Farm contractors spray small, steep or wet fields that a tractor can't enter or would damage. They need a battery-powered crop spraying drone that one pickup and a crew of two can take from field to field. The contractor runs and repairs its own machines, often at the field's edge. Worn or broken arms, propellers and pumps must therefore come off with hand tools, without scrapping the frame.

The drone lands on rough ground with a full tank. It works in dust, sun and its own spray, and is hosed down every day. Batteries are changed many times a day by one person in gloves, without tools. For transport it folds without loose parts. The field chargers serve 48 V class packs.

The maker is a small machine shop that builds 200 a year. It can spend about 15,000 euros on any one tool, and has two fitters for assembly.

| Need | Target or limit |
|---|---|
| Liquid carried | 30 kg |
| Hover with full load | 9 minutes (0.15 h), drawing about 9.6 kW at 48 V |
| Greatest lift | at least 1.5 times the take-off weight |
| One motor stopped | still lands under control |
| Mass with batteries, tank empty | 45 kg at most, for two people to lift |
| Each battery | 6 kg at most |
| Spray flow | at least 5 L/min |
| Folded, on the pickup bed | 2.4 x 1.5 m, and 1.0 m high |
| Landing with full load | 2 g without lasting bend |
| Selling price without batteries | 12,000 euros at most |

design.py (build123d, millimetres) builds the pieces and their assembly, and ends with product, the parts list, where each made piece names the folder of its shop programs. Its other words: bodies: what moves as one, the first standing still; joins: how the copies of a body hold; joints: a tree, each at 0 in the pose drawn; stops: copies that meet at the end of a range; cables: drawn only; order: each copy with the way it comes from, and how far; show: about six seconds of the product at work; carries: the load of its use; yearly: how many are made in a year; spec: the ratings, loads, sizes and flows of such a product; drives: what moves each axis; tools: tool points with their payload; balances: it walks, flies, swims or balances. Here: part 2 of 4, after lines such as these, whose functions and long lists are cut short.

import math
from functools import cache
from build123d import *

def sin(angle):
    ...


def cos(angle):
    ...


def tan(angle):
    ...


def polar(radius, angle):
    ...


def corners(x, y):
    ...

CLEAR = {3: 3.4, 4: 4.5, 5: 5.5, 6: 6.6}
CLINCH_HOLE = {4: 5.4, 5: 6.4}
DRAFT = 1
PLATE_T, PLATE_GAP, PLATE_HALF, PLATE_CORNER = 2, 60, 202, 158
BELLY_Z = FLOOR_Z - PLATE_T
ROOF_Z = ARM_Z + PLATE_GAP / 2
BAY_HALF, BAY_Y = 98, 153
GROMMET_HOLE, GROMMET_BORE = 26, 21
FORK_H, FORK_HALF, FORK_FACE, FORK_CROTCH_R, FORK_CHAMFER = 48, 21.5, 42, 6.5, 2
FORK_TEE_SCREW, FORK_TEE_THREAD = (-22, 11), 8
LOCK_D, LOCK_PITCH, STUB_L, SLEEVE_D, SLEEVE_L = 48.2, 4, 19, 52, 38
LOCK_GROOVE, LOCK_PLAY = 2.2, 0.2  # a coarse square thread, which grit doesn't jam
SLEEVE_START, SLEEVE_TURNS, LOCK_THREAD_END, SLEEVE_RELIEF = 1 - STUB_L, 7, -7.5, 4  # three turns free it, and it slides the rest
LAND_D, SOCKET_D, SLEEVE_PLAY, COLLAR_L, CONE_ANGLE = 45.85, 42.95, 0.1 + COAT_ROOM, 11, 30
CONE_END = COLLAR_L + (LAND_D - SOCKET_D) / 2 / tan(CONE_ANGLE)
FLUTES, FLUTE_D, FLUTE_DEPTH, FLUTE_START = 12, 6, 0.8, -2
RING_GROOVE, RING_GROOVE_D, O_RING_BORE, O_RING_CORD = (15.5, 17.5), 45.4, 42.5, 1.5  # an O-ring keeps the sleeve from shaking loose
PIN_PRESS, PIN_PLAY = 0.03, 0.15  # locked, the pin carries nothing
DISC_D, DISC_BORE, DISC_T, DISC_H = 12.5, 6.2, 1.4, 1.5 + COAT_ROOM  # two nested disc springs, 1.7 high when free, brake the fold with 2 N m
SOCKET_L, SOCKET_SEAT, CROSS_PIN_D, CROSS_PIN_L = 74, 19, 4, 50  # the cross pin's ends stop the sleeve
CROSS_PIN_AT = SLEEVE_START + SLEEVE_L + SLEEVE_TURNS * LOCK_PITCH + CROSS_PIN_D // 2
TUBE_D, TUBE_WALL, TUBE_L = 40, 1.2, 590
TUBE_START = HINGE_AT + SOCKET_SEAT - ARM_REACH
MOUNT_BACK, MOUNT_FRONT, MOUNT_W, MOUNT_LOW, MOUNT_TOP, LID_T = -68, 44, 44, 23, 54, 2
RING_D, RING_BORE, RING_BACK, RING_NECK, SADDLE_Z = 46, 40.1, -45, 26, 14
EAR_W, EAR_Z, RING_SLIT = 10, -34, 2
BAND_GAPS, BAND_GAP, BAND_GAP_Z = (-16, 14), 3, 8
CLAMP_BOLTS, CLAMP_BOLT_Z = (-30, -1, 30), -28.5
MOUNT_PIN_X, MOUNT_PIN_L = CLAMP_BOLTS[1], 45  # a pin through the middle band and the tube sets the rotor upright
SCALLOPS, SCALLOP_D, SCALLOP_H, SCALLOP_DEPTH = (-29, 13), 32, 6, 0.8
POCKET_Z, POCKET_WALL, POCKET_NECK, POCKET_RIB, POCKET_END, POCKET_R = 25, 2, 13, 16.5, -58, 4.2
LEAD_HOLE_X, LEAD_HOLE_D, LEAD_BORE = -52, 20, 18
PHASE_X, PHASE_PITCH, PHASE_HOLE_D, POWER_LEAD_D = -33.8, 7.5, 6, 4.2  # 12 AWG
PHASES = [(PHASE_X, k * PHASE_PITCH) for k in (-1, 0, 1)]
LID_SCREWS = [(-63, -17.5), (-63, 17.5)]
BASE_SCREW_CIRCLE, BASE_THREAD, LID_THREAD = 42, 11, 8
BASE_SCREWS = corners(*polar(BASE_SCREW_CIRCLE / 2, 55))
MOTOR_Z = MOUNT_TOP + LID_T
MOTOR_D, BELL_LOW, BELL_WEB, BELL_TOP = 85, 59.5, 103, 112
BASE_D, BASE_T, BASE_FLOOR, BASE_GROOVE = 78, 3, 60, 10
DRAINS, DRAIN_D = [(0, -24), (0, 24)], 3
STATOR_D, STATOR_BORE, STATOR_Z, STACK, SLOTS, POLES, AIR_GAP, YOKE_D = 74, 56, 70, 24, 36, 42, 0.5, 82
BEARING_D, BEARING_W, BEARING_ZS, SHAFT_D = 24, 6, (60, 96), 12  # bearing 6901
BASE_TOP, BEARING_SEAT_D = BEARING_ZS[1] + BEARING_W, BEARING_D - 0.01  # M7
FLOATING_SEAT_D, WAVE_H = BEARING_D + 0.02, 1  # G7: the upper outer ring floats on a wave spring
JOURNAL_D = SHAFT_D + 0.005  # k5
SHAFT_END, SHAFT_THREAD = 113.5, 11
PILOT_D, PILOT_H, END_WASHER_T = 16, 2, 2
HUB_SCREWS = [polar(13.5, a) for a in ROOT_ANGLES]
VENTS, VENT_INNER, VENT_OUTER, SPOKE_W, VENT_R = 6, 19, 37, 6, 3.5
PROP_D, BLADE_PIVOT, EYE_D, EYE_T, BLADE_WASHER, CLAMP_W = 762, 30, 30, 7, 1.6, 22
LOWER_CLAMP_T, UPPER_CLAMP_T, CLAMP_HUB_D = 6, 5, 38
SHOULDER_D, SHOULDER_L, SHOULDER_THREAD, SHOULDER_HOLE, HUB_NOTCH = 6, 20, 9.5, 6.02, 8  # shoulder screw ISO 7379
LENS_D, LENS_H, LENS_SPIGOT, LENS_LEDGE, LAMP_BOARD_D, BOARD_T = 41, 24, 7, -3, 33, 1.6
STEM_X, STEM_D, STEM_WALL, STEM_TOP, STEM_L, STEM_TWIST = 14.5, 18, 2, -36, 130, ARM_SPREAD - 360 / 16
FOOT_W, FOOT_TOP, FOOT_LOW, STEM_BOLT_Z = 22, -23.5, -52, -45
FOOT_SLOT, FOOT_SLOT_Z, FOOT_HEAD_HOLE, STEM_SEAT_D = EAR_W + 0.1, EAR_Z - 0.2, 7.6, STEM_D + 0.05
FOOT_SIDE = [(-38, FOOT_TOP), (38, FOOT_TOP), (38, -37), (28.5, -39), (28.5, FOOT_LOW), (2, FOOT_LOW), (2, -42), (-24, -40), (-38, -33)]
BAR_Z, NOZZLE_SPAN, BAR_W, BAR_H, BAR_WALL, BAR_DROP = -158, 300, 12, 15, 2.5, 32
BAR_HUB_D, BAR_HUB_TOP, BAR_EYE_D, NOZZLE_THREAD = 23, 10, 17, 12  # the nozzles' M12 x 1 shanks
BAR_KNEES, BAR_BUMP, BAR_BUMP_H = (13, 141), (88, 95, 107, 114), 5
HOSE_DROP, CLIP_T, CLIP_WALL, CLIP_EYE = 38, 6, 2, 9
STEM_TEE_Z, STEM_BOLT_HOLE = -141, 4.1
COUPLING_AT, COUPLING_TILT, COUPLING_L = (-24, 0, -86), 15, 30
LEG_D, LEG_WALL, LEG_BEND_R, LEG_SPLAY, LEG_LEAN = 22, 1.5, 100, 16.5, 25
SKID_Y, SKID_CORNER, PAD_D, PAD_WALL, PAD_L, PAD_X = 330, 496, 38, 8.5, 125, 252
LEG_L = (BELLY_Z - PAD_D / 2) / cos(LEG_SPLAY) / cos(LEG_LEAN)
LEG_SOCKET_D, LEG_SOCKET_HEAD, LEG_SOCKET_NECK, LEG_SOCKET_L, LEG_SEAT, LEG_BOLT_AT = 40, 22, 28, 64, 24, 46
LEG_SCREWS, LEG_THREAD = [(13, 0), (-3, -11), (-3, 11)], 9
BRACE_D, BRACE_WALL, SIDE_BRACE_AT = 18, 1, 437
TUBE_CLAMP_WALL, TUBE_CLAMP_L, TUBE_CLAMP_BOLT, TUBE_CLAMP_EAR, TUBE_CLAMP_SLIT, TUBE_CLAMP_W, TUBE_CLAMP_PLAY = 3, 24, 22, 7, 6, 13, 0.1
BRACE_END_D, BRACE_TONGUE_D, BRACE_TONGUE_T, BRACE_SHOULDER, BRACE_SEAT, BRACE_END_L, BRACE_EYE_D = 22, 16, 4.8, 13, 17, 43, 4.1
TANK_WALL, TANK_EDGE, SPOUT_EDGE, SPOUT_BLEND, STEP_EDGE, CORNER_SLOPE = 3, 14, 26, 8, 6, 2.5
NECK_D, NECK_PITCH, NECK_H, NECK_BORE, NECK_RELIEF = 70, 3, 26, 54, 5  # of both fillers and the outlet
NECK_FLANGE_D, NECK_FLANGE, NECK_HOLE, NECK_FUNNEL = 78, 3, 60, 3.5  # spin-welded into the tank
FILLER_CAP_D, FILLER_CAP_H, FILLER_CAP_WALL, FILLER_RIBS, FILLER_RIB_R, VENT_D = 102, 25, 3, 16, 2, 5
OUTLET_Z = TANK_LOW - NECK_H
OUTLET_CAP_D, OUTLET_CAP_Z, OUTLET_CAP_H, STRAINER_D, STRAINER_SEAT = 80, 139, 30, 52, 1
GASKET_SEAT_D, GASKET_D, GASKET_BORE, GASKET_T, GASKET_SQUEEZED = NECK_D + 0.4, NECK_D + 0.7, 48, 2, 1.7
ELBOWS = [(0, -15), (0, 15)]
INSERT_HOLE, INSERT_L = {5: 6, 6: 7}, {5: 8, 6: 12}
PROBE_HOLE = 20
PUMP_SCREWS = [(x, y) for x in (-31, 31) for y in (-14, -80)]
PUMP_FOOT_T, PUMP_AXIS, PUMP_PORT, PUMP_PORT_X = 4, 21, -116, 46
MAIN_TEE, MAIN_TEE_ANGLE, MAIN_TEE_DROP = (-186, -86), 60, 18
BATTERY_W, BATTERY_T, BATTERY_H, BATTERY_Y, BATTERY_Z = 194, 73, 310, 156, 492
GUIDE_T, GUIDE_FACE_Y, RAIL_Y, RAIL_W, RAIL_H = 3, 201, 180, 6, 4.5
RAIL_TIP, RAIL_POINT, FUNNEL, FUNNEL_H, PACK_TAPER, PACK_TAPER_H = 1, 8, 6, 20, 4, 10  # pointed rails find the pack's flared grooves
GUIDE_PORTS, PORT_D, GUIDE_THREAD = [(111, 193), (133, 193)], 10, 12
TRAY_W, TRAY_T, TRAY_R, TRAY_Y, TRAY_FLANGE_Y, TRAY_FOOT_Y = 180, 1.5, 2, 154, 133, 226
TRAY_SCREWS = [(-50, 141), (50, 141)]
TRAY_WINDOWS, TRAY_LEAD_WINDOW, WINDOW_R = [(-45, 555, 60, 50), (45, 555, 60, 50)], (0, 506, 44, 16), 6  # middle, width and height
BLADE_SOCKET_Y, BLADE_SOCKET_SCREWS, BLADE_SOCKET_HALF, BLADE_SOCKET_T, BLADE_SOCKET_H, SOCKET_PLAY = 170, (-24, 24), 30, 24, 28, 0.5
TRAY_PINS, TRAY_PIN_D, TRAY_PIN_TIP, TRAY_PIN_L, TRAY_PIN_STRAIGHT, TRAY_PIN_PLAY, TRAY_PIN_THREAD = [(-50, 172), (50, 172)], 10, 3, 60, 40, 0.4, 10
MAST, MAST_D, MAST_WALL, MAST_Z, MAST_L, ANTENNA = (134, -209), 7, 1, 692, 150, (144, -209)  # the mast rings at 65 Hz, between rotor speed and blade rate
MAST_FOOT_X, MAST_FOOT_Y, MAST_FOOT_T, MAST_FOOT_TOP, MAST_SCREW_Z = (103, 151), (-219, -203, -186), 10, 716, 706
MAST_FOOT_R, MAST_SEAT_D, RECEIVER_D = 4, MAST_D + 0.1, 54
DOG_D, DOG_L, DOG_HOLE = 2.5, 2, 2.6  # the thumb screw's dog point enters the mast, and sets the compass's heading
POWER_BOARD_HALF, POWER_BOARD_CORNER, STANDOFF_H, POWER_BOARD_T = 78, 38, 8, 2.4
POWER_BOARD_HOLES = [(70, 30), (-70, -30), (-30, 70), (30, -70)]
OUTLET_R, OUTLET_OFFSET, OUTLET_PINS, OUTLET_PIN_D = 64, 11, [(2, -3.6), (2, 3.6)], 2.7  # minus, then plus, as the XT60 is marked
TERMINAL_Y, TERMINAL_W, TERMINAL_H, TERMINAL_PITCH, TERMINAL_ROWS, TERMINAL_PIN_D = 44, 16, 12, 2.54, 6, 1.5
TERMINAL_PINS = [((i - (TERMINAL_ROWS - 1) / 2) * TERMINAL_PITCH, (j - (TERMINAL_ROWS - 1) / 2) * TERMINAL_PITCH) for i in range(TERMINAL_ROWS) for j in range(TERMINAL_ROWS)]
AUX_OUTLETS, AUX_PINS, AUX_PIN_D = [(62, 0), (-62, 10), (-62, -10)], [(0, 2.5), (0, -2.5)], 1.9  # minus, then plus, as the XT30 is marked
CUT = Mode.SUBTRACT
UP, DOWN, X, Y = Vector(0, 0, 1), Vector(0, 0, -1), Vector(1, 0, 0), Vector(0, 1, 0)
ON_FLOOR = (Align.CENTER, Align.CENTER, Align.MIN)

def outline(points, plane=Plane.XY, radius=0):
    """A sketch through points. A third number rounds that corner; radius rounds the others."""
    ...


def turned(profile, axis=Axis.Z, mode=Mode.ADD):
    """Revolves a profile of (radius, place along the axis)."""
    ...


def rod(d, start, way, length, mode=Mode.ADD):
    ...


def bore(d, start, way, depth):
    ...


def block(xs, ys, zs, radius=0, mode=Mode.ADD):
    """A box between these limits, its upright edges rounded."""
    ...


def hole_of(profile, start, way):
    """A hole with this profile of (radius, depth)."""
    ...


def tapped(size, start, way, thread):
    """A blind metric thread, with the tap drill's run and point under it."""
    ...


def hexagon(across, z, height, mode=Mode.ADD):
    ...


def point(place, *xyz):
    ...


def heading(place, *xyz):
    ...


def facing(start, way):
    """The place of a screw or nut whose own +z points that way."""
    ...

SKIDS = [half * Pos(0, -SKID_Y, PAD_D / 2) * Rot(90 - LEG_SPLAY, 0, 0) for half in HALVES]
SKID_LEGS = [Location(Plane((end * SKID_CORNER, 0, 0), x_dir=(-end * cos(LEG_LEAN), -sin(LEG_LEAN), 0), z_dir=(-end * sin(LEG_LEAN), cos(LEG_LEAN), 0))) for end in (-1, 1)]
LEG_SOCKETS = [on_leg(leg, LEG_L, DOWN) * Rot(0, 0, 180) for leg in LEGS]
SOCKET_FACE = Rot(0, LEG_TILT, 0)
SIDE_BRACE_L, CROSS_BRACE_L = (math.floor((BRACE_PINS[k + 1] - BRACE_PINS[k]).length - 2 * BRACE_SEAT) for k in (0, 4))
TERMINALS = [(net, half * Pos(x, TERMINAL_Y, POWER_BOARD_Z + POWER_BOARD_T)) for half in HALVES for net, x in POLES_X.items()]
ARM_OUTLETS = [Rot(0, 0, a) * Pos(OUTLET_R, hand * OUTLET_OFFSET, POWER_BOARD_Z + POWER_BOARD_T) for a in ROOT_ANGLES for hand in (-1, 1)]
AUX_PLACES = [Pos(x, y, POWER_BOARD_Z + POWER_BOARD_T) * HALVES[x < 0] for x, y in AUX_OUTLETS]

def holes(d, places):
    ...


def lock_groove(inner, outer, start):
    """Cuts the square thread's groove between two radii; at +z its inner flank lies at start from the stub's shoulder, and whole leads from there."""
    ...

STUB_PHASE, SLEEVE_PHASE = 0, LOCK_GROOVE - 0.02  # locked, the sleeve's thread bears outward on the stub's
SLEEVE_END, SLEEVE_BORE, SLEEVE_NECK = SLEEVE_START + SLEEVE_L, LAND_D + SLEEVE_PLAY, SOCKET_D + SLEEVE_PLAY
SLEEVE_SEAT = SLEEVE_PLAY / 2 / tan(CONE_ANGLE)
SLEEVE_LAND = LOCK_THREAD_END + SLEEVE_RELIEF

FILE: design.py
SLEEVE_INSIDE = [(SLEEVE_BORE / 2, SLEEVE_LAND), (SLEEVE_BORE / 2, COLLAR_L - SLEEVE_SEAT), (SLEEVE_NECK / 2, CONE_END - SLEEVE_SEAT), (SLEEVE_NECK / 2, SLEEVE_END)]
SLEEVE_MOUTH = [(SLEEVE_BORE / 2 + 0.6, SLEEVE_START), (SLEEVE_BORE / 2, SLEEVE_START + 0.6)]


@cache
def make_lock_sleeve():
    r, root = SLEEVE_D / 2, (LOCK_D + LOCK_PLAY) / 2
    with BuildPart() as sleeve:
        turned([*SLEEVE_MOUTH, (SLEEVE_BORE / 2, LOCK_THREAD_END), (r, LOCK_THREAD_END), (r, SLEEVE_START + 0.8), (r - 0.8, SLEEVE_START)], Axis.X)
        lock_groove(SLEEVE_BORE / 2 - 1, root, SLEEVE_PHASE)
        turned([(root + 0.1, LOCK_THREAD_END), (root + 0.1, SLEEVE_LAND), *SLEEVE_INSIDE, (r - 0.8, SLEEVE_END), (r, SLEEVE_END - 0.8), (r, LOCK_THREAD_END)], Axis.X)
        turned([(RING_GROOVE_D / 2, x) for x in RING_GROOVE] + [(0, x) for x in RING_GROOVE[::-1]], Axis.X, CUT)
        with BuildSketch(Plane.YZ.offset(FLUTE_START)):
            with PolarLocations(r + FLUTE_D / 2 - FLUTE_DEPTH, FLUTES):
                Circle(FLUTE_D / 2)
        extrude(amount=SLEEVE_END - FLUTE_START, mode=CUT)
    return sleeve.part


TUBE_PIN_X, TUBE_PIN_HOLE = TUBE_START + CROSS_PIN_AT - SOCKET_SEAT, CROSS_PIN_D + 0.1


@cache
def make_arm_tube():
    with BuildPart() as tube:
        rod(TUBE_D, (TUBE_START, 0, 0), X, TUBE_L)
        bore(TUBE_D - 2 * TUBE_WALL, (TUBE_START, 0, 0), X, TUBE_L)
        bore(TUBE_PIN_HOLE, (TUBE_PIN_X, 0, -TUBE_D), UP, 2 * TUBE_D)
        bore(TUBE_PIN_HOLE, (MOUNT_PIN_X, -TUBE_D, 0), Y, 2 * TUBE_D)
        bore(LEAD_HOLE_D, (LEAD_HOLE_X, 0, 0), UP, TUBE_D)
    return tube.part


@cache
def mount_section():
    with BuildSketch() as section:
        add(outline([(-MOUNT_W / 2, MOUNT_LOW, 2), (MOUNT_W / 2, MOUNT_LOW, 2), (MOUNT_W / 2, MOUNT_TOP, 0.5), (-MOUNT_W / 2, MOUNT_TOP, 0.5)]))
        Circle(RING_D / 2)
        Rectangle(RING_NECK, MOUNT_LOW, align=(Align.CENTER, Align.MIN))
        add(outline([(-EAR_W / 2, EAR_Z, 1), (EAR_W / 2, EAR_Z, 1), (EAR_W / 2, 0), (-EAR_W / 2, 0)]))
        Circle(RING_BORE / 2, mode=CUT)
        Rectangle(RING_SLIT, -2 * EAR_Z, align=(Align.CENTER, Align.MAX), mode=CUT)
    return section.sketch


def pocket_plan():
    wide = MOUNT_W / 2 - POCKET_WALL
    half = [(MOUNT_FRONT - POCKET_WALL, wide, POCKET_R), (POCKET_RIB, wide, POCKET_R), (POCKET_RIB, POCKET_NECK, 2), (-POCKET_RIB, POCKET_NECK, 2), (-POCKET_RIB, wide, POCKET_R),
            (POCKET_END, wide, POCKET_R), (POCKET_END, POCKET_NECK, 2), (MOUNT_BACK + POCKET_WALL, POCKET_NECK, POCKET_R)]
    return half + [(x, -y, r) for x, y, r in half[::-1]]


@cache
def make_motor_mount():
    r = RING_D
    with BuildPart() as mount:
        extrude(Plane.YZ.offset(MOUNT_BACK) * mount_section(), MOUNT_FRONT - MOUNT_BACK, dir=X)
        block((MOUNT_BACK, RING_BACK), (-r, r), (-r, SADDLE_Z), mode=CUT)
        for x in BAND_GAPS:
            block((x - BAND_GAP / 2, x + BAND_GAP / 2), (-r, r), (-r, BAND_GAP_Z), mode=CUT)
        extrude(outline(pocket_plan(), Plane.XY.offset(POCKET_Z)), r, dir=UP, mode=CUT)
        bore(LEAD_HOLE_D, (LEAD_HOLE_X, 0, 0), UP, r)
        for x, y in BASE_SCREWS:
            tapped(4, (x, y, MOUNT_TOP), DOWN, BASE_THREAD)
        for x, y in LID_SCREWS:
            tapped(3, (x, y, MOUNT_TOP), DOWN, LID_THREAD)
        for x in CLAMP_BOLTS:
            bore(CLEAR[4], (x, -r, CLAMP_BOLT_Z), Y, 2 * r)
        bore(CROSS_PIN_D - PIN_PRESS, (MOUNT_PIN_X, -r, 0), Y, 2 * r)
        for x in SCALLOPS:
            for side in (-1, 1):
                bore(SCALLOP_D, (x, side * ((MOUNT_W + SCALLOP_D) / 2 - SCALLOP_DEPTH), MOUNT_LOW), UP, SCALLOP_H)
    return mount.part


@cache
def make_mount_lid():
    with BuildPart() as lid:
        block((MOUNT_BACK, MOUNT_FRONT), (-MOUNT_W / 2, MOUNT_W / 2), (0, LID_T), 2)
        holes(CLEAR[4], BASE_SCREWS)
        holes(CLEAR[3], LID_SCREWS)
        holes(PHASE_HOLE_D, PHASES)
    return lid.part


@cache
def make_hose_clip():
    with BuildPart() as clip:
        with BuildSketch():
            Circle(TUBE_D / 2 + CLIP_WALL)
            Rectangle(CLIP_WALL + 1, HOSE_DROP, align=(Align.CENTER, Align.MAX))
            with Locations((0, -HOSE_DROP)):
                Circle(CLIP_EYE / 2 + CLIP_WALL)
                Circle(CLIP_EYE / 2, mode=CUT)
            Circle(TUBE_D / 2 + 0.15, mode=CUT)
        extrude(amount=CLIP_T / 2, both=True)
    return clip.part


@cache
def make_lamp_lens():
    r, spigot, room = LENS_D / 2, TUBE_D / 2 - TUBE_WALL - 0.05, LAMP_BOARD_D / 2 + 0.2
    with BuildPart() as lens:
        with BuildSketch(Plane.XZ):
            with BuildLine():
                Polyline((r - 1.5, 15), (r - 1, 3.5), (r - 0.04, 2.5), (r, 0), (spigot, 0), (spigot - 0.15, -LENS_SPIGOT), (room + 0.1, -LENS_SPIGOT), (room, LENS_LEDGE), (room - 0.8, LENS_LEDGE), (room - 1.1, 14))
                TangentArc((0, LENS_H - 2.5), (room - 1.1, 14), tangent=(1, 0))
                Line((0, LENS_H - 2.5), (0, LENS_H))
                TangentArc((0, LENS_H), (r - 1.5, 15), tangent=(1, 0))
            make_face()
        revolve(axis=Axis.Z)
    return lens.part


@cache
def make_lamp_board():
    with BuildPart() as board:
        Cylinder(LAMP_BOARD_D / 2, BOARD_T, align=ON_FLOOR)
    return board.part


# ---------------------------------------------------------------- motor and propeller hub

BASE_OUTSIDE = [(BASE_D / 2, MOTOR_Z), (BASE_D / 2, MOTOR_Z + BASE_T), (STATOR_BORE / 2 + 1.5, MOTOR_Z + BASE_T), (STATOR_BORE / 2 + 1.5, STATOR_Z), (STATOR_BORE / 2 - 0.02, STATOR_Z),
                (STATOR_BORE / 2 - 0.02, STATOR_Z + STACK - 0.5), (STATOR_BORE / 2 - 0.52, STATOR_Z + STACK), (15.5, STATOR_Z + STACK), (15.5, BASE_TOP - 0.5), (15, BASE_TOP)]
BASE_WAIST = BEARING_D / 2 - 1.25
BASE_INSIDE = [(FLOATING_SEAT_D / 2 + 0.4, BASE_TOP), (FLOATING_SEAT_D / 2, BASE_TOP - 0.4), (FLOATING_SEAT_D / 2, BEARING_ZS[1] - WAVE_H), (BASE_WAIST, BEARING_ZS[1] - WAVE_H),
               (BASE_WAIST, BEARING_ZS[0] + BEARING_W), (BEARING_SEAT_D / 2, BEARING_ZS[0] + BEARING_W), (BEARING_SEAT_D / 2, MOTOR_Z + 0.5), (BEARING_SEAT_D / 2 + 0.5, MOTOR_Z)]


@cache
def make_motor_base():
    inner, outer = (BASE_SCREW_CIRCLE - BASE_GROOVE) / 2, (BASE_SCREW_CIRCLE + BASE_GROOVE) / 2
    with BuildPart() as base:
        turned(BASE_OUTSIDE + BASE_INSIDE)
        turned([(inner, BASE_FLOOR), (outer, BASE_FLOOR), (outer, BASE_TOP), (inner, BASE_TOP)], mode=CUT)
        for x, y in BASE_SCREWS:
            bore(CLEAR[4], (x, y, MOTOR_Z), UP, BASE_FLOOR - MOTOR_Z)
        for x, y in DRAINS:
            bore(DRAIN_D, (x, y, MOTOR_Z), UP, BASE_FLOOR - MOTOR_Z)
        for x, y in PHASES:
            bore(PHASE_HOLE_D, (x, y, MOTOR_Z), UP, BASE_T)
    return base.part


SHAFT_HEAD_Z = BEARING_ZS[0] - 2.5
SHAFT_OUTSIDE = [(7.7, SHAFT_HEAD_Z), (7.7, BEARING_ZS[0]), (JOURNAL_D / 2, BEARING_ZS[0]), (JOURNAL_D / 2, BASE_TOP),
                 (SHAFT_D / 2 - 0.01, BASE_TOP), (SHAFT_D / 2 - 0.01, SHAFT_END - 0.5), (SHAFT_D / 2 - 0.51, SHAFT_END)]


@cache
def make_motor_shaft():
    """The end screw clamps bell, shim, inner rings and spacer against its head, so that none of that force passes the balls."""
    with BuildPart() as shaft:
        turned([(0, SHAFT_HEAD_Z), *SHAFT_OUTSIDE, (0, SHAFT_END)])
        tapped(5, (0, 0, SHAFT_END), DOWN, SHAFT_THREAD)
    return shaft.part


BELL_OUTSIDE = [(MOTOR_D / 2 - 0.4, BELL_LOW), (MOTOR_D / 2, BELL_LOW + 0.4), (MOTOR_D / 2, BELL_TOP - 2), (MOTOR_D / 2 - 2, BELL_TOP), (PILOT_D / 2 - 0.02, BELL_TOP),
                (PILOT_D / 2 - 0.02, BELL_TOP + PILOT_H - 0.4), (PILOT_D / 2 - 0.42, BELL_TOP + PILOT_H)]
BELL_INSIDE = [(SHAFT_D / 2, BELL_TOP + PILOT_H), (SHAFT_D / 2, BELL_WEB), (YOKE_D / 2 - 1, BELL_WEB), (YOKE_D / 2 - 1, STATOR_Z + STACK), (YOKE_D / 2, STATOR_Z + STACK),
               (YOKE_D / 2, BELL_LOW + 0.4), (YOKE_D / 2 + 0.4, BELL_LOW)]


@cache
def bell_vent():
    with BuildSketch() as vent:
        Circle(VENT_OUTER)
        Circle(VENT_INNER, mode=CUT)
        apex = SPOKE_W / 2 / sin(180 / VENTS)
        add(outline([(apex, 0), *[(apex + x, y) for x, y in (polar(60, -180 / VENTS), polar(60, 180 / VENTS))]]), mode=Mode.INTERSECT)
        fillet(vent.vertices(), VENT_R)
    return vent.sketch


@cache
def make_motor_bell():
    with BuildPart() as bell:
        turned(BELL_OUTSIDE + BELL_INSIDE)
        with BuildSketch(Plane.XY.offset(BELL_WEB)):
            with PolarLocations(0, VENTS):
                add(bell_vent())
        extrude(amount=BELL_TOP - BELL_WEB, mode=CUT)
        for x, y in HUB_SCREWS:
            bore(4, (x, y, BELL_WEB), UP, BELL_TOP - BELL_WEB)
    return bell.part


BLADE_BOLTS = [(-BLADE_PIVOT, 0), (BLADE_PIVOT, 0)]


@cache
def make_lower_clamp():
    with BuildPart() as clamp:
        with BuildSketch() as plan:
            SlotCenterToCenter(2 * BLADE_PIVOT, CLAMP_W)
            Circle(CLAMP_HUB_D / 2)
            fillet([v for v in plan.vertices() if abs(v.X) < CLAMP_HUB_D / 2], 8)
        extrude(amount=LOWER_CLAMP_T)
        holes(PILOT_D, [(0, 0)])
        holes(CLEAR[4], HUB_SCREWS)
        holes(SHOULDER_HOLE, BLADE_BOLTS)
    return clamp.part


@cache
def make_upper_clamp():
    """Its notches pass the hub screws, so that a propeller comes off in one piece."""
    with BuildPart() as clamp:
        with BuildSketch():
            SlotCenterToCenter(2 * BLADE_PIVOT, CLAMP_W)
            with Locations([(x, y + math.copysign(HUB_NOTCH / 2, y)) for x, y in HUB_SCREWS]):
                SlotCenterToCenter(HUB_NOTCH, HUB_NOTCH, rotation=90, mode=CUT)
        extrude(amount=UPPER_CLAMP_T)
        holes(SHOULDER_HOLE, BLADE_BOLTS)
    return clamp.part


# ---------------------------------------------------------------- nozzle fork

def foot_side():
    return [(x, z, 3.2 if k in (3, 6) else 1.5) for k, (x, z) in enumerate(FOOT_SIDE)]


@cache
def make_stem_foot():
    """The clamp bolts' heads pass through one cheek, and draw the mount's ears shut against the other."""
    with BuildPart() as foot:
        extrude(outline(foot_side(), Plane.XZ), FOOT_W / 2, both=True)
        block((-50, 50), (-FOOT_SLOT / 2, FOOT_SLOT / 2), (FOOT_SLOT_Z, 0), mode=CUT)
        bore(STEM_SEAT_D, (STEM_X, 0, STEM_TOP), DOWN, 30)
        bore(STEM_BOLT_HOLE, (STEM_X, -FOOT_W, STEM_BOLT_Z), Y, 2 * FOOT_W)
        for x in CLAMP_BOLTS:
            bore(FOOT_HEAD_HOLE, (x, 0, CLAMP_BOLT_Z), -Y, FOOT_W)
            bore(4, (x, 0, CLAMP_BOLT_Z), Y, FOOT_W)
    return foot.part


def plain_tube(d, wall, length):
    with BuildPart() as tube:
        Cylinder(d / 2, length, align=ON_FLOOR)
        Cylinder(d / 2 - wall, length, align=ON_FLOOR, mode=CUT)
    return tube.part


STEM_HOLE_Z = STEM_BOLT_Z - STEM_TOP + STEM_L


@cache
def make_nozzle_stem():
    """A cross bolt holds and clocks it; the bar is bonded on in a jig that takes its angle from this hole."""
    with BuildPart() as stem:
        add(plain_tube(STEM_D, STEM_WALL, STEM_L))
        bore(STEM_BOLT_HOLE, (0, -STEM_D, STEM_HOLE_Z), Y, 2 * STEM_D)
    return stem.part


def bar_rows():
    """Rows of (distance from the stem, top, depth) from one nozzle to the other."""
    near, far = BAR_KNEES
    half = [(y, -BAR_DROP * min(max((y - near) / (far - near), 0), 1), BAR_H + BAR_BUMP_H * (y in BAR_BUMP[1:3])) for y in (near, *BAR_BUMP, far, NOZZLE_SPAN / 2)]
    return [(-y, top, depth) for y, top, depth in half[::-1]] + half


BAR_SEAT = STEM_TOP - STEM_L - BAR_Z


@cache
def bar_body():
    with BuildPart() as bar:
        loft([outline([(-BAR_W / 2, top), (BAR_W / 2, top), (BAR_W / 2 + depth * tan(DRAFT), top - depth), (-BAR_W / 2 - depth * tan(DRAFT), top - depth)], Plane.XZ.offset(-y)) for y, top, depth in bar_rows()], ruled=True)
        add(Solid.make_cone(BAR_HUB_D / 2 + 0.45, BAR_HUB_D / 2, BAR_H + BAR_HUB_TOP, Plane((0, 0, -BAR_H))))
        for side in (-1, 1):
            add(Solid.make_cone(BAR_EYE_D / 2 + 0.3, BAR_EYE_D / 2, BAR_H, Plane((0, side * NOZZLE_SPAN / 2, -BAR_DROP - BAR_H))))
    return bar.part


@cache
def bar_room():
    """The channel under each half of the bar, and the hollow under its hub."""
    half, rows = BAR_W / 2 - BAR_WALL, [row for row in bar_rows() if abs(row[0]) in BAR_KNEES]
    with BuildPart() as room:
        for pair in (rows[:2], rows[2:]):
            inset = [y + math.copysign(0.6, other - y) for (y, _, _), (other, _, _) in zip(pair, pair[::-1])]
            ConvexPolyhedron([p for (y, top, _), up in zip(pair, inset) for side in (-1, 1) for p in ((side * half, up, top - BAR_WALL), (side * (half + 0.6), y, top - BAR_WALL - 24))], align=Align.NONE)
        add(Solid.make_cone(STEM_D / 2 + 0.3, STEM_D / 2, 8, Plane((0, 0, BAR_SEAT - BAR_WALL - 8))))
    return room.part


@cache
def bar_moulding():
    with BuildPart() as bar:
        add(bar_body())
        add(bar_room(), mode=CUT)
        add(Solid.make_cone(STEM_D / 2 + 0.03, STEM_D / 2 + 0.2, BAR_HUB_TOP - BAR_SEAT, Plane((0, 0, BAR_SEAT))), mode=CUT)
        for side in (-1, 1):
            hole_of([(NOZZLE_THREAD / 2 - 0.6, -2), (NOZZLE_THREAD / 2 - 0.9, BAR_H + 2), (0, BAR_H + 2)], (0, side * NOZZLE_SPAN / 2, -BAR_DROP), DOWN)
    return bar.part


@cache
def make_nozzle_bar():
    with BuildPart() as bar:
        add(bar_moulding())
        for side in (-1, 1):
            bore(NOZZLE_THREAD, (0, side * NOZZLE_SPAN / 2, 0), DOWN, 60)
    return bar.part


# ---------------------------------------------------------------- landing gear

SKID_BEND = 90 + LEG_LEAN
SKID_SETBACK = LEG_BEND_R * tan(SKID_BEND / 2)


def leg_bolt(k):
    """The cross bolt of a skid's leg, in the skid's own frame."""
    return SKIDS[0].inverse() * LEG_SOCKETS[k] * Pos(0, 0, -LEG_BOLT_AT)


@cache
def make_skid():
    tops = [point(leg, 0, 0, LEG_L - LEG_SEAT) for leg in SKID_LEGS]
    with BuildPart() as skid:
        with BuildLine() as path:
            FilletPolyline(tops[0], (-SKID_CORNER, 0), (SKID_CORNER, 0), tops[1], radius=LEG_BEND_R)
        with BuildSketch(Plane(tops[0], z_dir=heading(SKID_LEGS[0], 0, 0, -1))):
            Circle(LEG_D / 2)
            Circle(LEG_D / 2 - LEG_WALL, mode=CUT)
        sweep(path=path.line)
        for k in (0, 1):
            bore(CLEAR[5], point(leg_bolt(k), 0, -LEG_D, 0), heading(leg_bolt(k), 0, 1, 0), 2 * LEG_D)
    return skid.part


@cache
def make_skid_pad():
    return plain_tube(PAD_D, PAD_WALL, PAD_L)


LEG_SOCKET_TOP = 12
LEG_SOCKET_OUTSIDE = [(LEG_SOCKET_NECK / 2 - 0.5, -LEG_SOCKET_L), (LEG_SOCKET_NECK / 2, 0.5 - LEG_SOCKET_L), (LEG_SOCKET_NECK / 2, -LEG_SOCKET_HEAD - 6),
                      (LEG_SOCKET_D / 2, -LEG_SOCKET_HEAD + 4), (LEG_SOCKET_D / 2, LEG_SOCKET_TOP)]
LEG_SOCKET_INSIDE = [(LEG_D / 2 + 0.05, -LEG_SEAT), (LEG_D / 2 + 0.05, 0.6 - LEG_SOCKET_L), (LEG_D / 2 + 0.65, -LEG_SOCKET_L)]


@cache
def make_leg_socket():
    with BuildPart() as socket:
        turned([*LEG_SOCKET_OUTSIDE, (0, LEG_SOCKET_TOP), (0, -LEG_SEAT), *LEG_SOCKET_INSIDE])
        split(bisect_by=Plane(SOCKET_FACE), keep=Keep.BOTTOM)
        for a, b in LEG_SCREWS:
            tapped(5, point(SOCKET_FACE, a, b, 0), heading(SOCKET_FACE, 0, 0, -1), LEG_THREAD)
        bore(CLEAR[5], (0, -LEG_SOCKET_D, -LEG_BOLT_AT), Y, 2 * LEG_SOCKET_D)
    return socket.part


@cache
def clamp_section(tube):
    with BuildSketch() as section:
        Circle(tube / 2 + TUBE_CLAMP_WALL)
        reach = TUBE_CLAMP_BOLT + TUBE_CLAMP_EAR
        add(outline([(0, -TUBE_CLAMP_W / 2), (reach, -TUBE_CLAMP_W / 2, 1), (reach, TUBE_CLAMP_W / 2, 1), (0, TUBE_CLAMP_W / 2)]))
        Circle((tube + TUBE_CLAMP_PLAY) / 2, mode=CUT)
        Rectangle(2 * reach, TUBE_CLAMP_SLIT, align=(Align.MIN, Align.CENTER), mode=CUT)
    return section.sketch


def tube_clamp(tube):
    """Drawn slack: the ring grips when its ears have closed by 0.5 to 0.9, before they meet the brace's tongue."""
    with BuildPart() as clamp:
        extrude(clamp_section(tube), TUBE_CLAMP_L / 2, both=True)
        bore(CLEAR[4], (TUBE_CLAMP_BOLT, -TUBE_CLAMP_W, 0), Y, 2 * TUBE_CLAMP_W)
    return clamp.part


@cache
def make_leg_clamp():
    return tube_clamp(LEG_D)


@cache
def make_brace_clamp():
    return tube_clamp(BRACE_D)


BRACE_END_OUTSIDE = [(BRACE_TONGUE_D / 2 - 2, -TUBE_CLAMP_EAR), (BRACE_TONGUE_D / 2, 2 - TUBE_CLAMP_EAR), (BRACE_TONGUE_D / 2, BRACE_SHOULDER), (BRACE_END_D / 2 - 1, BRACE_SHOULDER),
                     (BRACE_END_D / 2, BRACE_SHOULDER + 1), (BRACE_END_D / 2, BRACE_END_L - 0.5), (BRACE_END_D / 2 - 0.5, BRACE_END_L)]
BRACE_END_INSIDE = [(BRACE_D / 2 + 0.45, BRACE_END_L), (BRACE_D / 2 + 0.05, BRACE_END_L - 0.4), (BRACE_D / 2 + 0.05, BRACE_SEAT)]


@cache
def make_brace_end():
    r = BRACE_END_D
    with BuildPart() as end:
        turned([(0, -TUBE_CLAMP_EAR), *BRACE_END_OUTSIDE, *BRACE_END_INSIDE, (0, BRACE_SEAT)])
        for xs in ((BRACE_TONGUE_T / 2, r), (-r, -BRACE_TONGUE_T / 2)):
            block(xs, (-r, r), (-r, BRACE_SHOULDER), mode=CUT)
        bore(BRACE_EYE_D, (-r, 0, 0), X, 2 * r)
    return end.part


@cache
def make_side_brace():
    return plain_tube(BRACE_D, BRACE_WALL, SIDE_BRACE_L)


@cache
def make_cross_brace():
    return plain_tube(BRACE_D, BRACE_WALL, CROSS_BRACE_L)


# ---------------------------------------------------------------- necks, caps and gaskets

NECK_ROOT = NECK_D / 2 - 0.7 * NECK_PITCH
NECK_SPIGOT = [(NECK_HOLE / 2 - 0.55, -TANK_WALL - 1), (NECK_HOLE / 2 - 0.05, -TANK_WALL - 0.5), (NECK_HOLE / 2 - 0.05, 0), (NECK_FLANGE_D / 2, 0), (NECK_FLANGE_D / 2, NECK_FLANGE)]
NECK_TOP = [(NECK_D / 2, NECK_H - 2), (NECK_D / 2 - 2, NECK_H)]


@cache
def make_tank_neck():
    """Its lip is narrow, so that a hand can squeeze the gasket."""
    thread = NECK_FLANGE + NECK_RELIEF
    with BuildPart() as neck:
        turned([(NECK_BORE / 2, -TANK_WALL - 1), *NECK_SPIGOT, (NECK_ROOT, NECK_FLANGE), (NECK_ROOT, thread), (NECK_D / 2, thread), *NECK_TOP,
                (NECK_BORE / 2 + NECK_FUNNEL, NECK_H), (NECK_BORE / 2, NECK_H - NECK_FUNNEL)])
    return neck.part


def cap_thread(mouth, floor):
    """A cap's thread, with the relief that holds its gasket."""
    relief = floor + math.copysign(NECK_RELIEF, mouth - floor)
    turned([(0, mouth), (NECK_D / 2, mouth), (NECK_D / 2, relief), (GASKET_SEAT_D / 2, relief), (GASKET_SEAT_D / 2, floor), (0, floor)], mode=CUT)


FILLER_CAP_ROOM, FILLER_SKIRT = FILLER_CAP_H - FILLER_CAP_WALL, NECK_D / 2 - 2.1


@cache
def filler_cap_moulding():
    """A ribbed grip round an inner skirt, with stock on the gasket's seat."""
    grip, r, wall, lean, room, seat = FILLER_CAP_D / 2, NECK_D / 2, FILLER_CAP_WALL, FILLER_CAP_H * tan(DRAFT), FILLER_CAP_ROOM, GASKET_BORE / 2
    with BuildPart() as cap:
        turned([(grip - wall + 1, 0), (grip + lean, 0), (grip, FILLER_CAP_H, 2.5), (0, FILLER_CAP_H), (0, room + 0.5), (seat - 0.5, room + 0.5), (seat, room - 0.3), (FILLER_SKIRT, room - 0.3),
                (FILLER_SKIRT + 0.25, 0), (r + 2, 0), (r + 2.3, room), (grip - wall + 0.6, room)])
        for k in range(FILLER_RIBS):
            add(Solid.make_cone(FILLER_RIB_R, FILLER_RIB_R - 0.4, FILLER_CAP_H - 4, Plane((*polar(grip + 0.2, 360 * k / FILLER_RIBS), 0))))
        bore(VENT_D, (0, 0, 0), UP, FILLER_CAP_H)
    return cap.part


@cache
def make_filler_cap():
    with BuildPart() as cap:
        add(filler_cap_moulding())
        cap_thread(0, FILLER_CAP_ROOM)
    return cap.part


OUTLET_FLOOR = OUTLET_Z - GASKET_SQUEEZED - OUTLET_CAP_Z
OUTLET_CAP_OUTSIDE = [(OUTLET_CAP_D / 2 - 2, 0), (OUTLET_CAP_D / 2, 2), (OUTLET_CAP_D / 2, OUTLET_CAP_H - 1), (OUTLET_CAP_D / 2 - 1, OUTLET_CAP_H)]


@cache
def make_outlet_cap():
    with BuildPart() as cap:
        turned([(0, 0), *OUTLET_CAP_OUTSIDE, (0, OUTLET_CAP_H)])
        cap_thread(OUTLET_CAP_H, OUTLET_FLOOR)
        bore(STRAINER_D + 0.4, (0, 0, OUTLET_FLOOR), DOWN, STRAINER_SEAT)
        holes(10, ELBOWS)  # the elbows' M10 x 1
    return cap.part


@cache
def make_cap_gasket():
    return plain_tube(GASKET_D, (GASKET_D - GASKET_BORE) / 2, GASKET_T)

# ---------------------------------------------------------------- battery bay, mast and power board

@cache
def guide_section():
    x, y, t = BAY_HALF, GUIDE_FACE_Y, GUIDE_T
    rail = [(x, RAIL_Y + RAIL_W / 2), (x - RAIL_H, RAIL_Y + RAIL_W / 2, 1), (x - RAIL_H, RAIL_Y - RAIL_W / 2, 1), (x, RAIL_Y - RAIL_W / 2)]
    with BuildSketch() as section:
        add(outline([(x, BAY_Y + 2, 1), (x + t, BAY_Y + 2, 1), (x + t, y - t, 1), (PLATE_CORNER - 2, y - t, 1), (PLATE_CORNER - 2, y, 1), (x, y, 2), *rail]))
        for port in GUIDE_PORTS:
            with Locations(port):
                Circle(PORT_D / 2)
                Rectangle(PORT_D - 3, y - t / 2 - port[1], align=(Align.CENTER, Align.MIN))
    return section.sketch


def rail_side():
    """The rail seen from the battery, pointed at both ends."""
    h = PLATE_GAP / 2
    half = [(RAIL_TIP / 2, -h), (RAIL_W / 2, RAIL_POINT - h), (RAIL_W / 2, h - RAIL_POINT), (RAIL_TIP / 2, h)]
    return [(RAIL_Y + y, z) for y, z in half] + [(RAIL_Y - y, z) for y, z in half[::-1]]


@cache
def make_battery_guide():
    with BuildPart() as guide:
        extrude(guide_section(), PLATE_GAP / 2, both=True)
        with BuildSketch(Plane.YZ.offset(BAY_HALF)):
            with Locations((RAIL_Y, 0)):
                Rectangle(2 * RAIL_W, PLATE_GAP)
            add(outline(rail_side()), mode=CUT)
        extrude(amount=-RAIL_H, mode=CUT)
        for x, y in GUIDE_PORTS:
            for way in (UP, DOWN):
                tapped(4, Vector(x, y, 0) - way * PLATE_GAP / 2, way, GUIDE_THREAD)
    return guide.part


@cache
def make_battery_tray():
    t, r, low = TRAY_T, TRAY_R, BATTERY_Z - TRAY_T
    side = [(TRAY_FLANGE_Y, ROOF_Z), (TRAY_Y + t, ROOF_Z, r + t), (TRAY_Y + t, BATTERY_Z, r), (TRAY_FOOT_Y, BATTERY_Z), (TRAY_FOOT_Y, low), (TRAY_Y, low, r + t), (TRAY_Y, ROOF_Z - t, r), (TRAY_FLANGE_Y, ROOF_Z - t)]
    with BuildPart() as tray:
        extrude(outline(side, Plane.YZ), TRAY_W / 2, both=True)
        with BuildSketch(Plane.XZ.offset(-TRAY_Y)):
            for x, z, width, height in TRAY_WINDOWS + [TRAY_LEAD_WINDOW]:
                with Locations((x, z)):
                    RectangleRounded(width, height, WINDOW_R)
        extrude(amount=-t, mode=CUT)
        for x, y in TRAY_SCREWS:
            bore(CLINCH_HOLE[4], (x, y, ROOF_Z), DOWN, t)
        for x in BLADE_SOCKET_SCREWS:
            bore(CLEAR[4], (x, BLADE_SOCKET_Y, low), UP, t)
        for x, y in TRAY_PINS:
            bore(CLEAR[5], (x, y, low), UP, t)
    return tray.part


TRAY_PIN_OUTSIDE = [(TRAY_PIN_D / 2, 0), (TRAY_PIN_D / 2, TRAY_PIN_STRAIGHT), (TRAY_PIN_TIP / 2, TRAY_PIN_L - 1), (TRAY_PIN_TIP / 2 - 1, TRAY_PIN_L)]


@cache
def make_guide_pin():
    with BuildPart() as pin:
        turned([(0, 0), *TRAY_PIN_OUTSIDE, (0, TRAY_PIN_L)])
        tapped(5, (0, 0, 0), UP, TRAY_PIN_THREAD)
    return pin.part


MAST_FOOT_PORTS = [(x, -y) for x, y in GUIDE_PORTS]


def mast_foot_plan():
    """One corner is cut off, clear of a root's nut."""
    (x0, x1), (outer, step, inner) = MAST_FOOT_X, MAST_FOOT_Y
    return outline([(x0, outer), (x1, outer), (x1, step + 3), (x1 + step + 3 - inner, inner), (x0, inner)], radius=MAST_FOOT_R)


@cache
def make_mast_foot():
    low = BELLY_Z - MAST_FOOT_T
    with BuildPart() as foot:
        extrude(Pos(0, 0, low) * mast_foot_plan(), MAST_FOOT_TOP - low, dir=UP)
        block(MAST_FOOT_X, MAST_FOOT_Y[1:], (BELLY_Z, MAST_FOOT_TOP), mode=CUT)
        for x, y in MAST_FOOT_PORTS:
            bore(CLEAR[4], (x, y, low), UP, MAST_FOOT_T)
        bore(MAST_SEAT_D, (*MAST, MAST_Z), UP, 30)
        bore(4, (*MAST, MAST_SCREW_Z), -Y, 30)
        bore(6, (*ANTENNA, low), UP, 30)
    return foot.part


@cache
def make_mast():
    with BuildPart() as mast:
        add(plain_tube(MAST_D, MAST_WALL, MAST_L))
        bore(DOG_HOLE, (0, 0, MAST_SCREW_Z - MAST_Z), -Y, MAST_D)
    return mast.part


def power_board_outline(wider=0):
    a, b = POWER_BOARD_HALF + wider, POWER_BOARD_CORNER + wider / 2
    return [(a, -b), (a, b), (b, a), (-b, a), (-a, b), (-a, -b), (-b, -a), (b, -a)]


@cache
def make_power_board():
    """Varnished all over against the spray, but for its contacts."""
    with BuildPart() as board:
        extrude(outline(power_board_outline()), POWER_BOARD_T, dir=UP)
        holes(3.2, POWER_BOARD_HOLES)
        holes(OUTLET_PIN_D, [tuple(point(place, x, y, 0))[:2] for place in ARM_OUTLETS for x, y in OUTLET_PINS])
        holes(AUX_PIN_D, [tuple(point(place, x, y, 0))[:2] for place in AUX_PLACES for x, y in AUX_PINS])
        holes(TERMINAL_PIN_D, [tuple(point(place, x, y, 0))[:2] for _, place in TERMINALS for x, y in TERMINAL_PINS])
    return board.part


# ---------------------------------------------------------------- standard parts

CAP_HEAD = {3: (5.5, 3, 2.5), 4: (7, 4, 3), 5: (8.5, 5, 4), 6: (10, 6, 5)}
BUTTON_HEAD = {4: (7.6, 2.2, 2.5), 5: (9.5, 2.75, 3), 6: (10.5, 3.3, 4), 8: (14, 4.4, 5)}


@cache
def screw(standard, size, length):
    r = size / 2
    shank = [(0, -length), (r - 0.4, -length), (r, 0.4 - length)]
    with BuildPart() as part:
        if standard == "ISO4762":
            d, top, key = CAP_HEAD[size]
            turned([*shank, (r, 0), (d / 2, 0), (d / 2, 0.9 * top), (d / 2 - 0.1 * top, top), (0, top)])
        else:
            d, top, key = BUTTON_HEAD[size]
            turned([*shank, (r, 0), (d / 2, 0), (d / 2, 0.15 * top), (0.45 * d, 0.45 * top), (0.3 * d, top), (0, top)])
        hexagon(key, top - 0.45 * size, size, CUT)
    return part.part


@cache
def make_blade_bolt():
    r, tip = SHOULDER_D / 2 - 0.01, -SHOULDER_L - SHOULDER_THREAD
    with BuildPart() as bolt:
        turned([(0, tip), (2.1, tip), (2.5, tip + 0.4), (2.5, -SHOULDER_L), (r, -SHOULDER_L), (r, 0), (5, 0), (5, 4.1), (4.6, 4.5), (0, 4.5)])
        hexagon(3, 2, 3, CUT)
    return bolt.part


@cache
def lock_nut(size):
    across, flats, height = {4: (7, 3.2, 5), 5: (8, 4.7, 6.2)}[size]
    with BuildPart() as nut:
        hexagon(across, 0, flats)
        rod(across - 0.5, (0, 0, 0), UP, height)
        holes(size, [(0, 0)])
    return nut.part


@cache
def clinch_nut(size):
    with BuildPart() as nut:
        rod({4: 7.9, 5: 8.7}[size], (0, 0, 0), UP, 2)
        rod(CLINCH_HOLE[size], (0, 0, 0), DOWN, 0.9)
        holes(size, [(0, 0)])
    return nut.part


@cache
def ring(inside, outside, thick):
    return plain_tube(outside, (outside - inside) / 2, thick)


@cache
def make_sleeve_ring():
    with BuildPart() as seal:
        Torus((O_RING_BORE + O_RING_CORD) / 2, O_RING_CORD / 2)
    return seal.part


@cache
def dowel(d, length):
    with BuildPart() as pin:
        Cylinder(d / 2, length, align=ON_FLOOR)
        chamfer(pin.edges().filter_by(GeomType.CIRCLE), d / 10)
    return pin.part


@cache
def threaded_insert(size):
    with BuildPart() as insert:
        rod(INSERT_HOLE[size], (0, 0, 0), DOWN, INSERT_L[size])
        bore(size, (0, 0, 0), DOWN, INSERT_L[size])
    return insert.part


@cache
def make_disc_spring():
    inner, outer, rise = DISC_BORE / 2, DISC_D / 2, DISC_H - DISC_T
    with BuildPart() as spring:
        turned([(inner, 0), (outer, rise), (outer, DISC_H), (inner, DISC_T)])
    return spring.part


@cache
def make_wave_spring():
    return ring(19.5, BEARING_D - 0.3, WAVE_H)


@cache
def make_grommet(leads):
    inner, hole = GROMMET_BORE / 2, GROMMET_HOLE / 2
    with BuildPart() as grommet:
        turned([(0, 0), (inner, 0), (inner, -2), (hole + 1, -2), (hole + 1, 0), (hole, 0), (hole, PLATE_T), (hole + 1, PLATE_T), (hole + 1, PLATE_T + 2), (inner, PLATE_T + 2), (inner, 1), (0, 1)])
        for x, y, d in leads:
            holes(d, [(x, y)])
    return grommet.part


@cache
def make_lead_bush():
    hole, top = PHASE_HOLE_D / 2, LID_T + BASE_T
    with BuildPart() as bush:
        block((PHASE_X - hole - 1.5, PHASE_X + hole + 1.5), (-PHASE_PITCH - hole - 1.5, PHASE_PITCH + hole + 1.5), (-1, 0), hole)
        for x, y in PHASES:
            rod(PHASE_HOLE_D + 0.4, (x, y, 0), UP, LID_T)
            rod(PHASE_HOLE_D - 0.2, (x, y, LID_T), UP, BASE_T)
        for x, y in PHASES:
            bore(POWER_LEAD_D + 0.1, (x, y, -1), UP, top + 1)
    return bush.part


@cache
def make_tube_bush():
    """Keeps the leads off the edges of tube and mount."""
    inner, hole = LEAD_BORE / 2, LEAD_HOLE_D / 2 + 0.1
    with BuildPart() as bush:
        turned([(inner, -9), (hole, -9), (hole, 0), (hole + 1.2, 0), (hole + 1.2, 1), (inner + 0.8, 1), (inner, 0)])
    return bush.part


@cache
def make_standoff():
    with BuildPart() as standoff:
        hexagon(5.5, 0, STANDOFF_H)
        holes(3, [(0, 0)])
    return standoff.part


@cache
def make_mast_knob():
    with BuildPart() as knob:
        turned([(0, -10 - DOG_L), (DOG_D / 2, -10 - DOG_L), (DOG_D / 2, -10), (2, -10), (2, 0), (4, 0), (4, 3), (7, 3), (7, 9, 1), (0, 9)])
    return knob.part


# ---------------------------------------------------------------- bought units

@cache
def make_stator():
    inner, outer = STATOR_BORE / 2, STATOR_D / 2
    with BuildPart() as stator:
        with BuildSketch(Plane.XY.offset(STATOR_Z)):
            Circle(outer)
            Circle(inner, mode=CUT)
            with PolarLocations(outer, SLOTS):
                Rectangle(3, 1.4, mode=CUT)
        extrude(amount=STACK)
        with BuildSketch(Plane.XY.offset(STATOR_Z - 4)):
            with PolarLocations(inner + 4.6, SLOTS, 180 / SLOTS):
                Rectangle(5, 4.6)
        extrude(amount=STACK + 8)
    return stator.part


@cache
def make_magnet_ring():
    face = STATOR_D / 2 + AIR_GAP
    with BuildPart() as rotor:
        with BuildSketch(Plane.XY.offset(STATOR_Z)):
            Circle(YOKE_D / 2 - 0.02)
            Circle(face + 1.8, mode=CUT)
            with PolarLocations(face + 1, POLES):
                Rectangle(2, 4.6)
        extrude(amount=STACK)
    return rotor.part


ESC_HALF, ESC_TOP, PHASE_SOCKET_Z, PHASE_PLUG_H = 36, POCKET_Z + 15, POCKET_Z + 20, 6


def phase_key(play, zs, mode):
    """The nose of the phase plug; one end is pointed, so that it fits one way."""
    x, y = 3 - play, PHASE_PITCH + 2.5 - play
    extrude(outline([(PHASE_X - x, -y), (PHASE_X + x, -y), (PHASE_X + x, y - 1), (PHASE_X, y + 1), (PHASE_X - x, y - 1)], Plane.XY.offset(zs[0])), zs[1] - zs[0], dir=UP, mode=mode)


@cache
def make_speed_controller():
    """Its aluminium case is bonded to the pocket's floor, and the mount sheds its heat in the rotor's wash."""
    with BuildPart() as unit:
        block((-ESC_HALF, ESC_HALF), (-12.5, 12.5), (POCKET_Z, ESC_TOP), 2)
        block((PHASE_X - 4.5, PHASE_X + 4.5), (-12, 12), (ESC_TOP - 2, PHASE_SOCKET_Z), 1)
        phase_key(0, (ESC_TOP, PHASE_SOCKET_Z), CUT)
        for y in (-6, 6):
            rod(10, (8, y, ESC_TOP + 4), X, 24)
        for x in (-22, -14, -6):
            block((x, x + 5), (-10, 10), (ESC_TOP, ESC_TOP + 2))
    return unit.part


@cache
def make_phase_plug():
    with BuildPart() as plug:
        block((PHASE_X - 4, PHASE_X + 4), (-11.5, 11.5), (PHASE_SOCKET_Z, PHASE_SOCKET_Z + PHASE_PLUG_H), 1.5)
        phase_key(-0.02, (ESC_TOP, PHASE_SOCKET_Z), Mode.ADD)
    return plug.part


NOZZLE_PORT_Z, NOZZLE_PORT_DEPTH, NOZZLE_VALVE_Z, NOZZLE_CAP_Z = BAR_H + 5, 14, -25, -45


@cache
def make_nozzle_body():
    """Its shank is a push-in port for the hose; the release collar passes the bar's thread."""
    z = NOZZLE_VALVE_Z
    with BuildPart() as body:
        turned([(0, NOZZLE_PORT_Z), (5.2, NOZZLE_PORT_Z), (5.2, NOZZLE_PORT_Z - 1.5), (4.2, NOZZLE_PORT_Z - 1.5), (4.2, BAR_H), (NOZZLE_THREAD / 2, BAR_H), (NOZZLE_THREAD / 2, 0),
                (5.5, 0), (5.5, -12), (7, -14), (7, -38), (8.5, -39), (8.5, NOZZLE_CAP_Z), (6, NOZZLE_CAP_Z), (6, NOZZLE_CAP_Z - 14), (0, NOZZLE_CAP_Z - 14)])
        hexagon(15, -5, 5)
        rod(18, (0, 0, z), Y, 12)
        rod(24, (0, 10, z), Y, 11)
        for a in range(0, 360, 45):
            rod(5, (polar(12, a)[0], 11, z + polar(12, a)[1]), Y, 9)
        rod(14, (0, 20, z), Y, 8)
        bore(6, (0, 0, NOZZLE_PORT_Z), DOWN, NOZZLE_PORT_DEPTH)
        bore(4, (0, 0, NOZZLE_PORT_Z), DOWN, 100)
    return body.part


@cache
def make_nozzle_cap():
    z = NOZZLE_CAP_Z
    with BuildPart() as cap:
        turned([(6, z), (10.5, z), (12.5, z - 3), (12.5, z - 14), (10, z - 21), (9, z - 26), (4.5, z - 26), (4.5, z - 16), (6, z - 16)])
        for side in (-1, 1):
            extrude(outline([(side * 7, z - 9), (side * 12, z - 9), (side * 16, z - 14, 3), (side * 16, z - 25, 2), (side * 7, z - 25)], Plane.XZ), 2, both=True)
    return cap.part


@cache
def make_nozzle_tip():
    z = NOZZLE_CAP_Z - 14
    with BuildPart() as tip:
        turned([(2, z), (6, z), (6, z - 2), (4.5, z - 2), (4.5, z - 13), (3, z - 15.5), (0.5, z - 15.5), (0.5, z - 11), (2, z - 9)])
        block((-0.5, 0.5), (-6, 6), (z - 16, z - 14), mode=CUT)
    return tip.part


def push_in(centre, ways, hose, reach, branch=None):
    """The ports of a push-in fitting, each with its release collar; all but the first may take a thinner hose."""
    radii = [hose / 2] + [(branch or hose) / 2] * 2
    add(Pos(centre) * Solid.make_cylinder(hose / 2 + 3.5, hose + 7, Plane.XY.offset(-hose / 2 - 3.5)))
    for k, (way, r) in enumerate(zip(ways, radii)):
        port = [(0, 0), (r + 2 - k / 10, 0), (r + 3, reach - 11), (r + 3, reach - 4), (r + 1.5, reach - 4), (r + 1.5, reach - 1.5), (r + 3.2, reach - 1.5), (r + 3.2, reach), (0, reach)]
        add(facing(centre, way) * Solid.revolve(outline(port, Plane.XZ).face(), 360, Axis.Z))
    for k, (way, r) in enumerate(zip(ways, radii)):
        hole_of([(r - 1 - k / 10, -1), (r - 1 - k / 10, reach - 10), (r, reach - 10), (r, reach), (0, reach)], centre, way)


TEE_REACH, STEM_TEE_X = 21, -18
FORK_TEE_AT, FORK_TEE_WAYS = (-42, 0, -HOSE_DROP), [-X, Vector(*polar(1, -55)), Vector(*polar(1, 55))]
FORK_TEE_EAR = 4


@cache
def make_fork_tee():
    x, y = FORK_TEE_SCREW
    with BuildPart() as tee:
        block((x - 10, x + 5), (-y - 5, y + 5), (-FORK_H / 2 - FORK_TEE_EAR, -FORK_H / 2), 4)
        block((FORK_TEE_AT[0] - 3, x - 6), (-3, 3), (-HOSE_DROP + 4, -FORK_H / 2 - 1.5))
        push_in(FORK_TEE_AT, FORK_TEE_WAYS, 8, TEE_REACH, 6)
        bore(CLEAR[4], (x, y, -FORK_H / 2), DOWN, FORK_TEE_EAR)
    return tee.part


@cache
def make_stem_tee():
    with BuildPart() as tee:
        rod(STEM_D + 4, (0, 0, STEM_TEE_Z - 5), UP, 10)
        block((STEM_TEE_X, 0), (-2.5, 2.5), (STEM_TEE_Z - 4, STEM_TEE_Z + 4))
        push_in((STEM_TEE_X, 0, STEM_TEE_Z), [UP, Y, -Y], 6, TEE_REACH)
        bore(STEM_D - 0.06, (0, 0, STEM_TEE_Z - 5), UP, 10)
    return tee.part


@cache
def make_hose_coupling():
    """The nozzle fork's hose parts here."""
    h = COUPLING_L / 2
    half = [(2, 3), (3, 3), (3, h), (6, h), (6, h - 1.5), (4.5, h - 1.5), (4.5, h - 3), (6, h - 3), (6, 4), (5, 3)]
    with BuildPart() as coupling:
        turned(half + [(r, -z) for r, z in half[::-1]])
    return coupling.part


@cache
def make_main_tee():
    with BuildPart() as tee:
        rod(11, (0, 0, 0), DOWN, MAIN_TEE_DROP)
        push_in((0, 0, -MAIN_TEE_DROP), [DOWN, Y, -Y], 8, TEE_REACH)
        bore(4, (0, 0, 0), DOWN, 9)
    return tee.part


METER_TOP, METER_L = -MAIN_TEE_DROP - TEE_REACH, 52


@cache
def make_flow_meter():
    z = METER_TOP
    with BuildPart() as meter:
        turned([(3, z + 10), (4.02, z + 10), (4.02, z - 3), (8, z - 5), (12, z - 10), (12, z - 34), (7, z - 39), (7, z - METER_L), (4, z - METER_L), (4, z - METER_L + 10), (3, z - METER_L + 10)])
        block((8, 16), (-7, 7), (z - 31, z - 13), 2)
    return meter.part


ELBOW_Z, ELBOW_REACH = -17, 27


@cache
def make_outlet_elbow():
    with BuildPart() as elbow:
        rod(10, (0, 0, 0), UP, 7)
        hexagon(14, -5, 5)
        rod(12, (0, 0, 0), DOWN, -ELBOW_Z)
        push_in((0, 0, ELBOW_Z), [X], 8, ELBOW_REACH)
        bore(6, (0, 0, 7), DOWN, 7 - ELBOW_Z)
    return elbow.part


@cache
def make_strainer():
    r = STRAINER_D / 2
    with BuildPart() as strainer:
        turned([(r, 0), (r, STRAINER_SEAT), (r - 3.5, STRAINER_SEAT), (r - 6, 24), (0, 24), (0, 23), (r - 7, 23), (r - 4.5, 0)])
        with Locations((0, 0, 24)):
            with PolarLocations(13, 10):
                Cylinder(3, 4, mode=CUT)
    return strainer.part


@cache
def make_level_probe():
    with BuildPart() as probe:
        turned([(0, 16), (9, 16), (9, 4), (4, 4), (4, -345), (8.5, -347), (8.5, -372), (4, -374), (4, -380), (0, -380)])
    return probe.part


@cache
def make_breather():
    """Lets air into the tank, and no liquid out."""
    r, roof = VENT_D / 2 + 0.25, FILLER_CAP_ROOM + 0.5
    with BuildPart() as valve:
        turned([(1, FILLER_CAP_H), (r, FILLER_CAP_H), (r, roof), (r + 2, roof), (r + 2, roof - 1), (r, roof - 1), (0.9, roof - 8), (0.2, roof - 8), (1, roof - 1)])
    return valve.part


@cache
def make_probe_bung():
    r = PROBE_HOLE / 2
    with BuildPart() as bung:
        turned([(4, 4), (14, 4), (14, 0), (r + 0.8, 0), (r + 0.8, -10), (r - 1, -14), (4, -14)])
    return bung.part


@cache
def make_pump():
    """Lies on the tank's slope with its motor uphill; y runs up the slope."""
    z = PUMP_AXIS
    with BuildPart() as pump:
        block((-38, 38), (-87, -7), (0, PUMP_FOOT_T), 6)
        block((-24, 24), (-86, -8), (0, z))
        rod(50, (0, -4, z), -Y, 88)
        rod(40, (0, 0, z), -Y, 5)
        for a in range(-60, 61, 20):
            rod(3, (25 * sin(a), -10, z + 25 * cos(a)), -Y, 62)
        extrude(outline([(x, z + h) for x, h in corners(26, 26)], Plane.XZ.offset(90), 9), 40)
        extrude(outline([(x, z + h) for x, h in corners(22, 22)], Plane.XZ.offset(130), 10), 12)
        rod(26, (0, -140, z), -Y, 12)
        for x, h in corners(19, 19):
            rod(6.5, (x, -128, z + h), -Y, 6)
        rod(17, (-31, PUMP_PORT, z), X, 62)
        bore(42, (0, -12, z), -Y, 56)
        bore(8.06, (0, 0, z), -Y, 96.2)
        bore(26, (0, -88, z), -Y, 14)
        for side in (-1, 1):
            bore(10, (side * 31, PUMP_PORT, z), -side * X, 9)
        bore(6, (-31, PUMP_PORT, z), X, 62)
        for x, y in PUMP_SCREWS:
            bore(CLEAR[5], (x, y, 0), UP, PUMP_FOOT_T)
    return pump.part
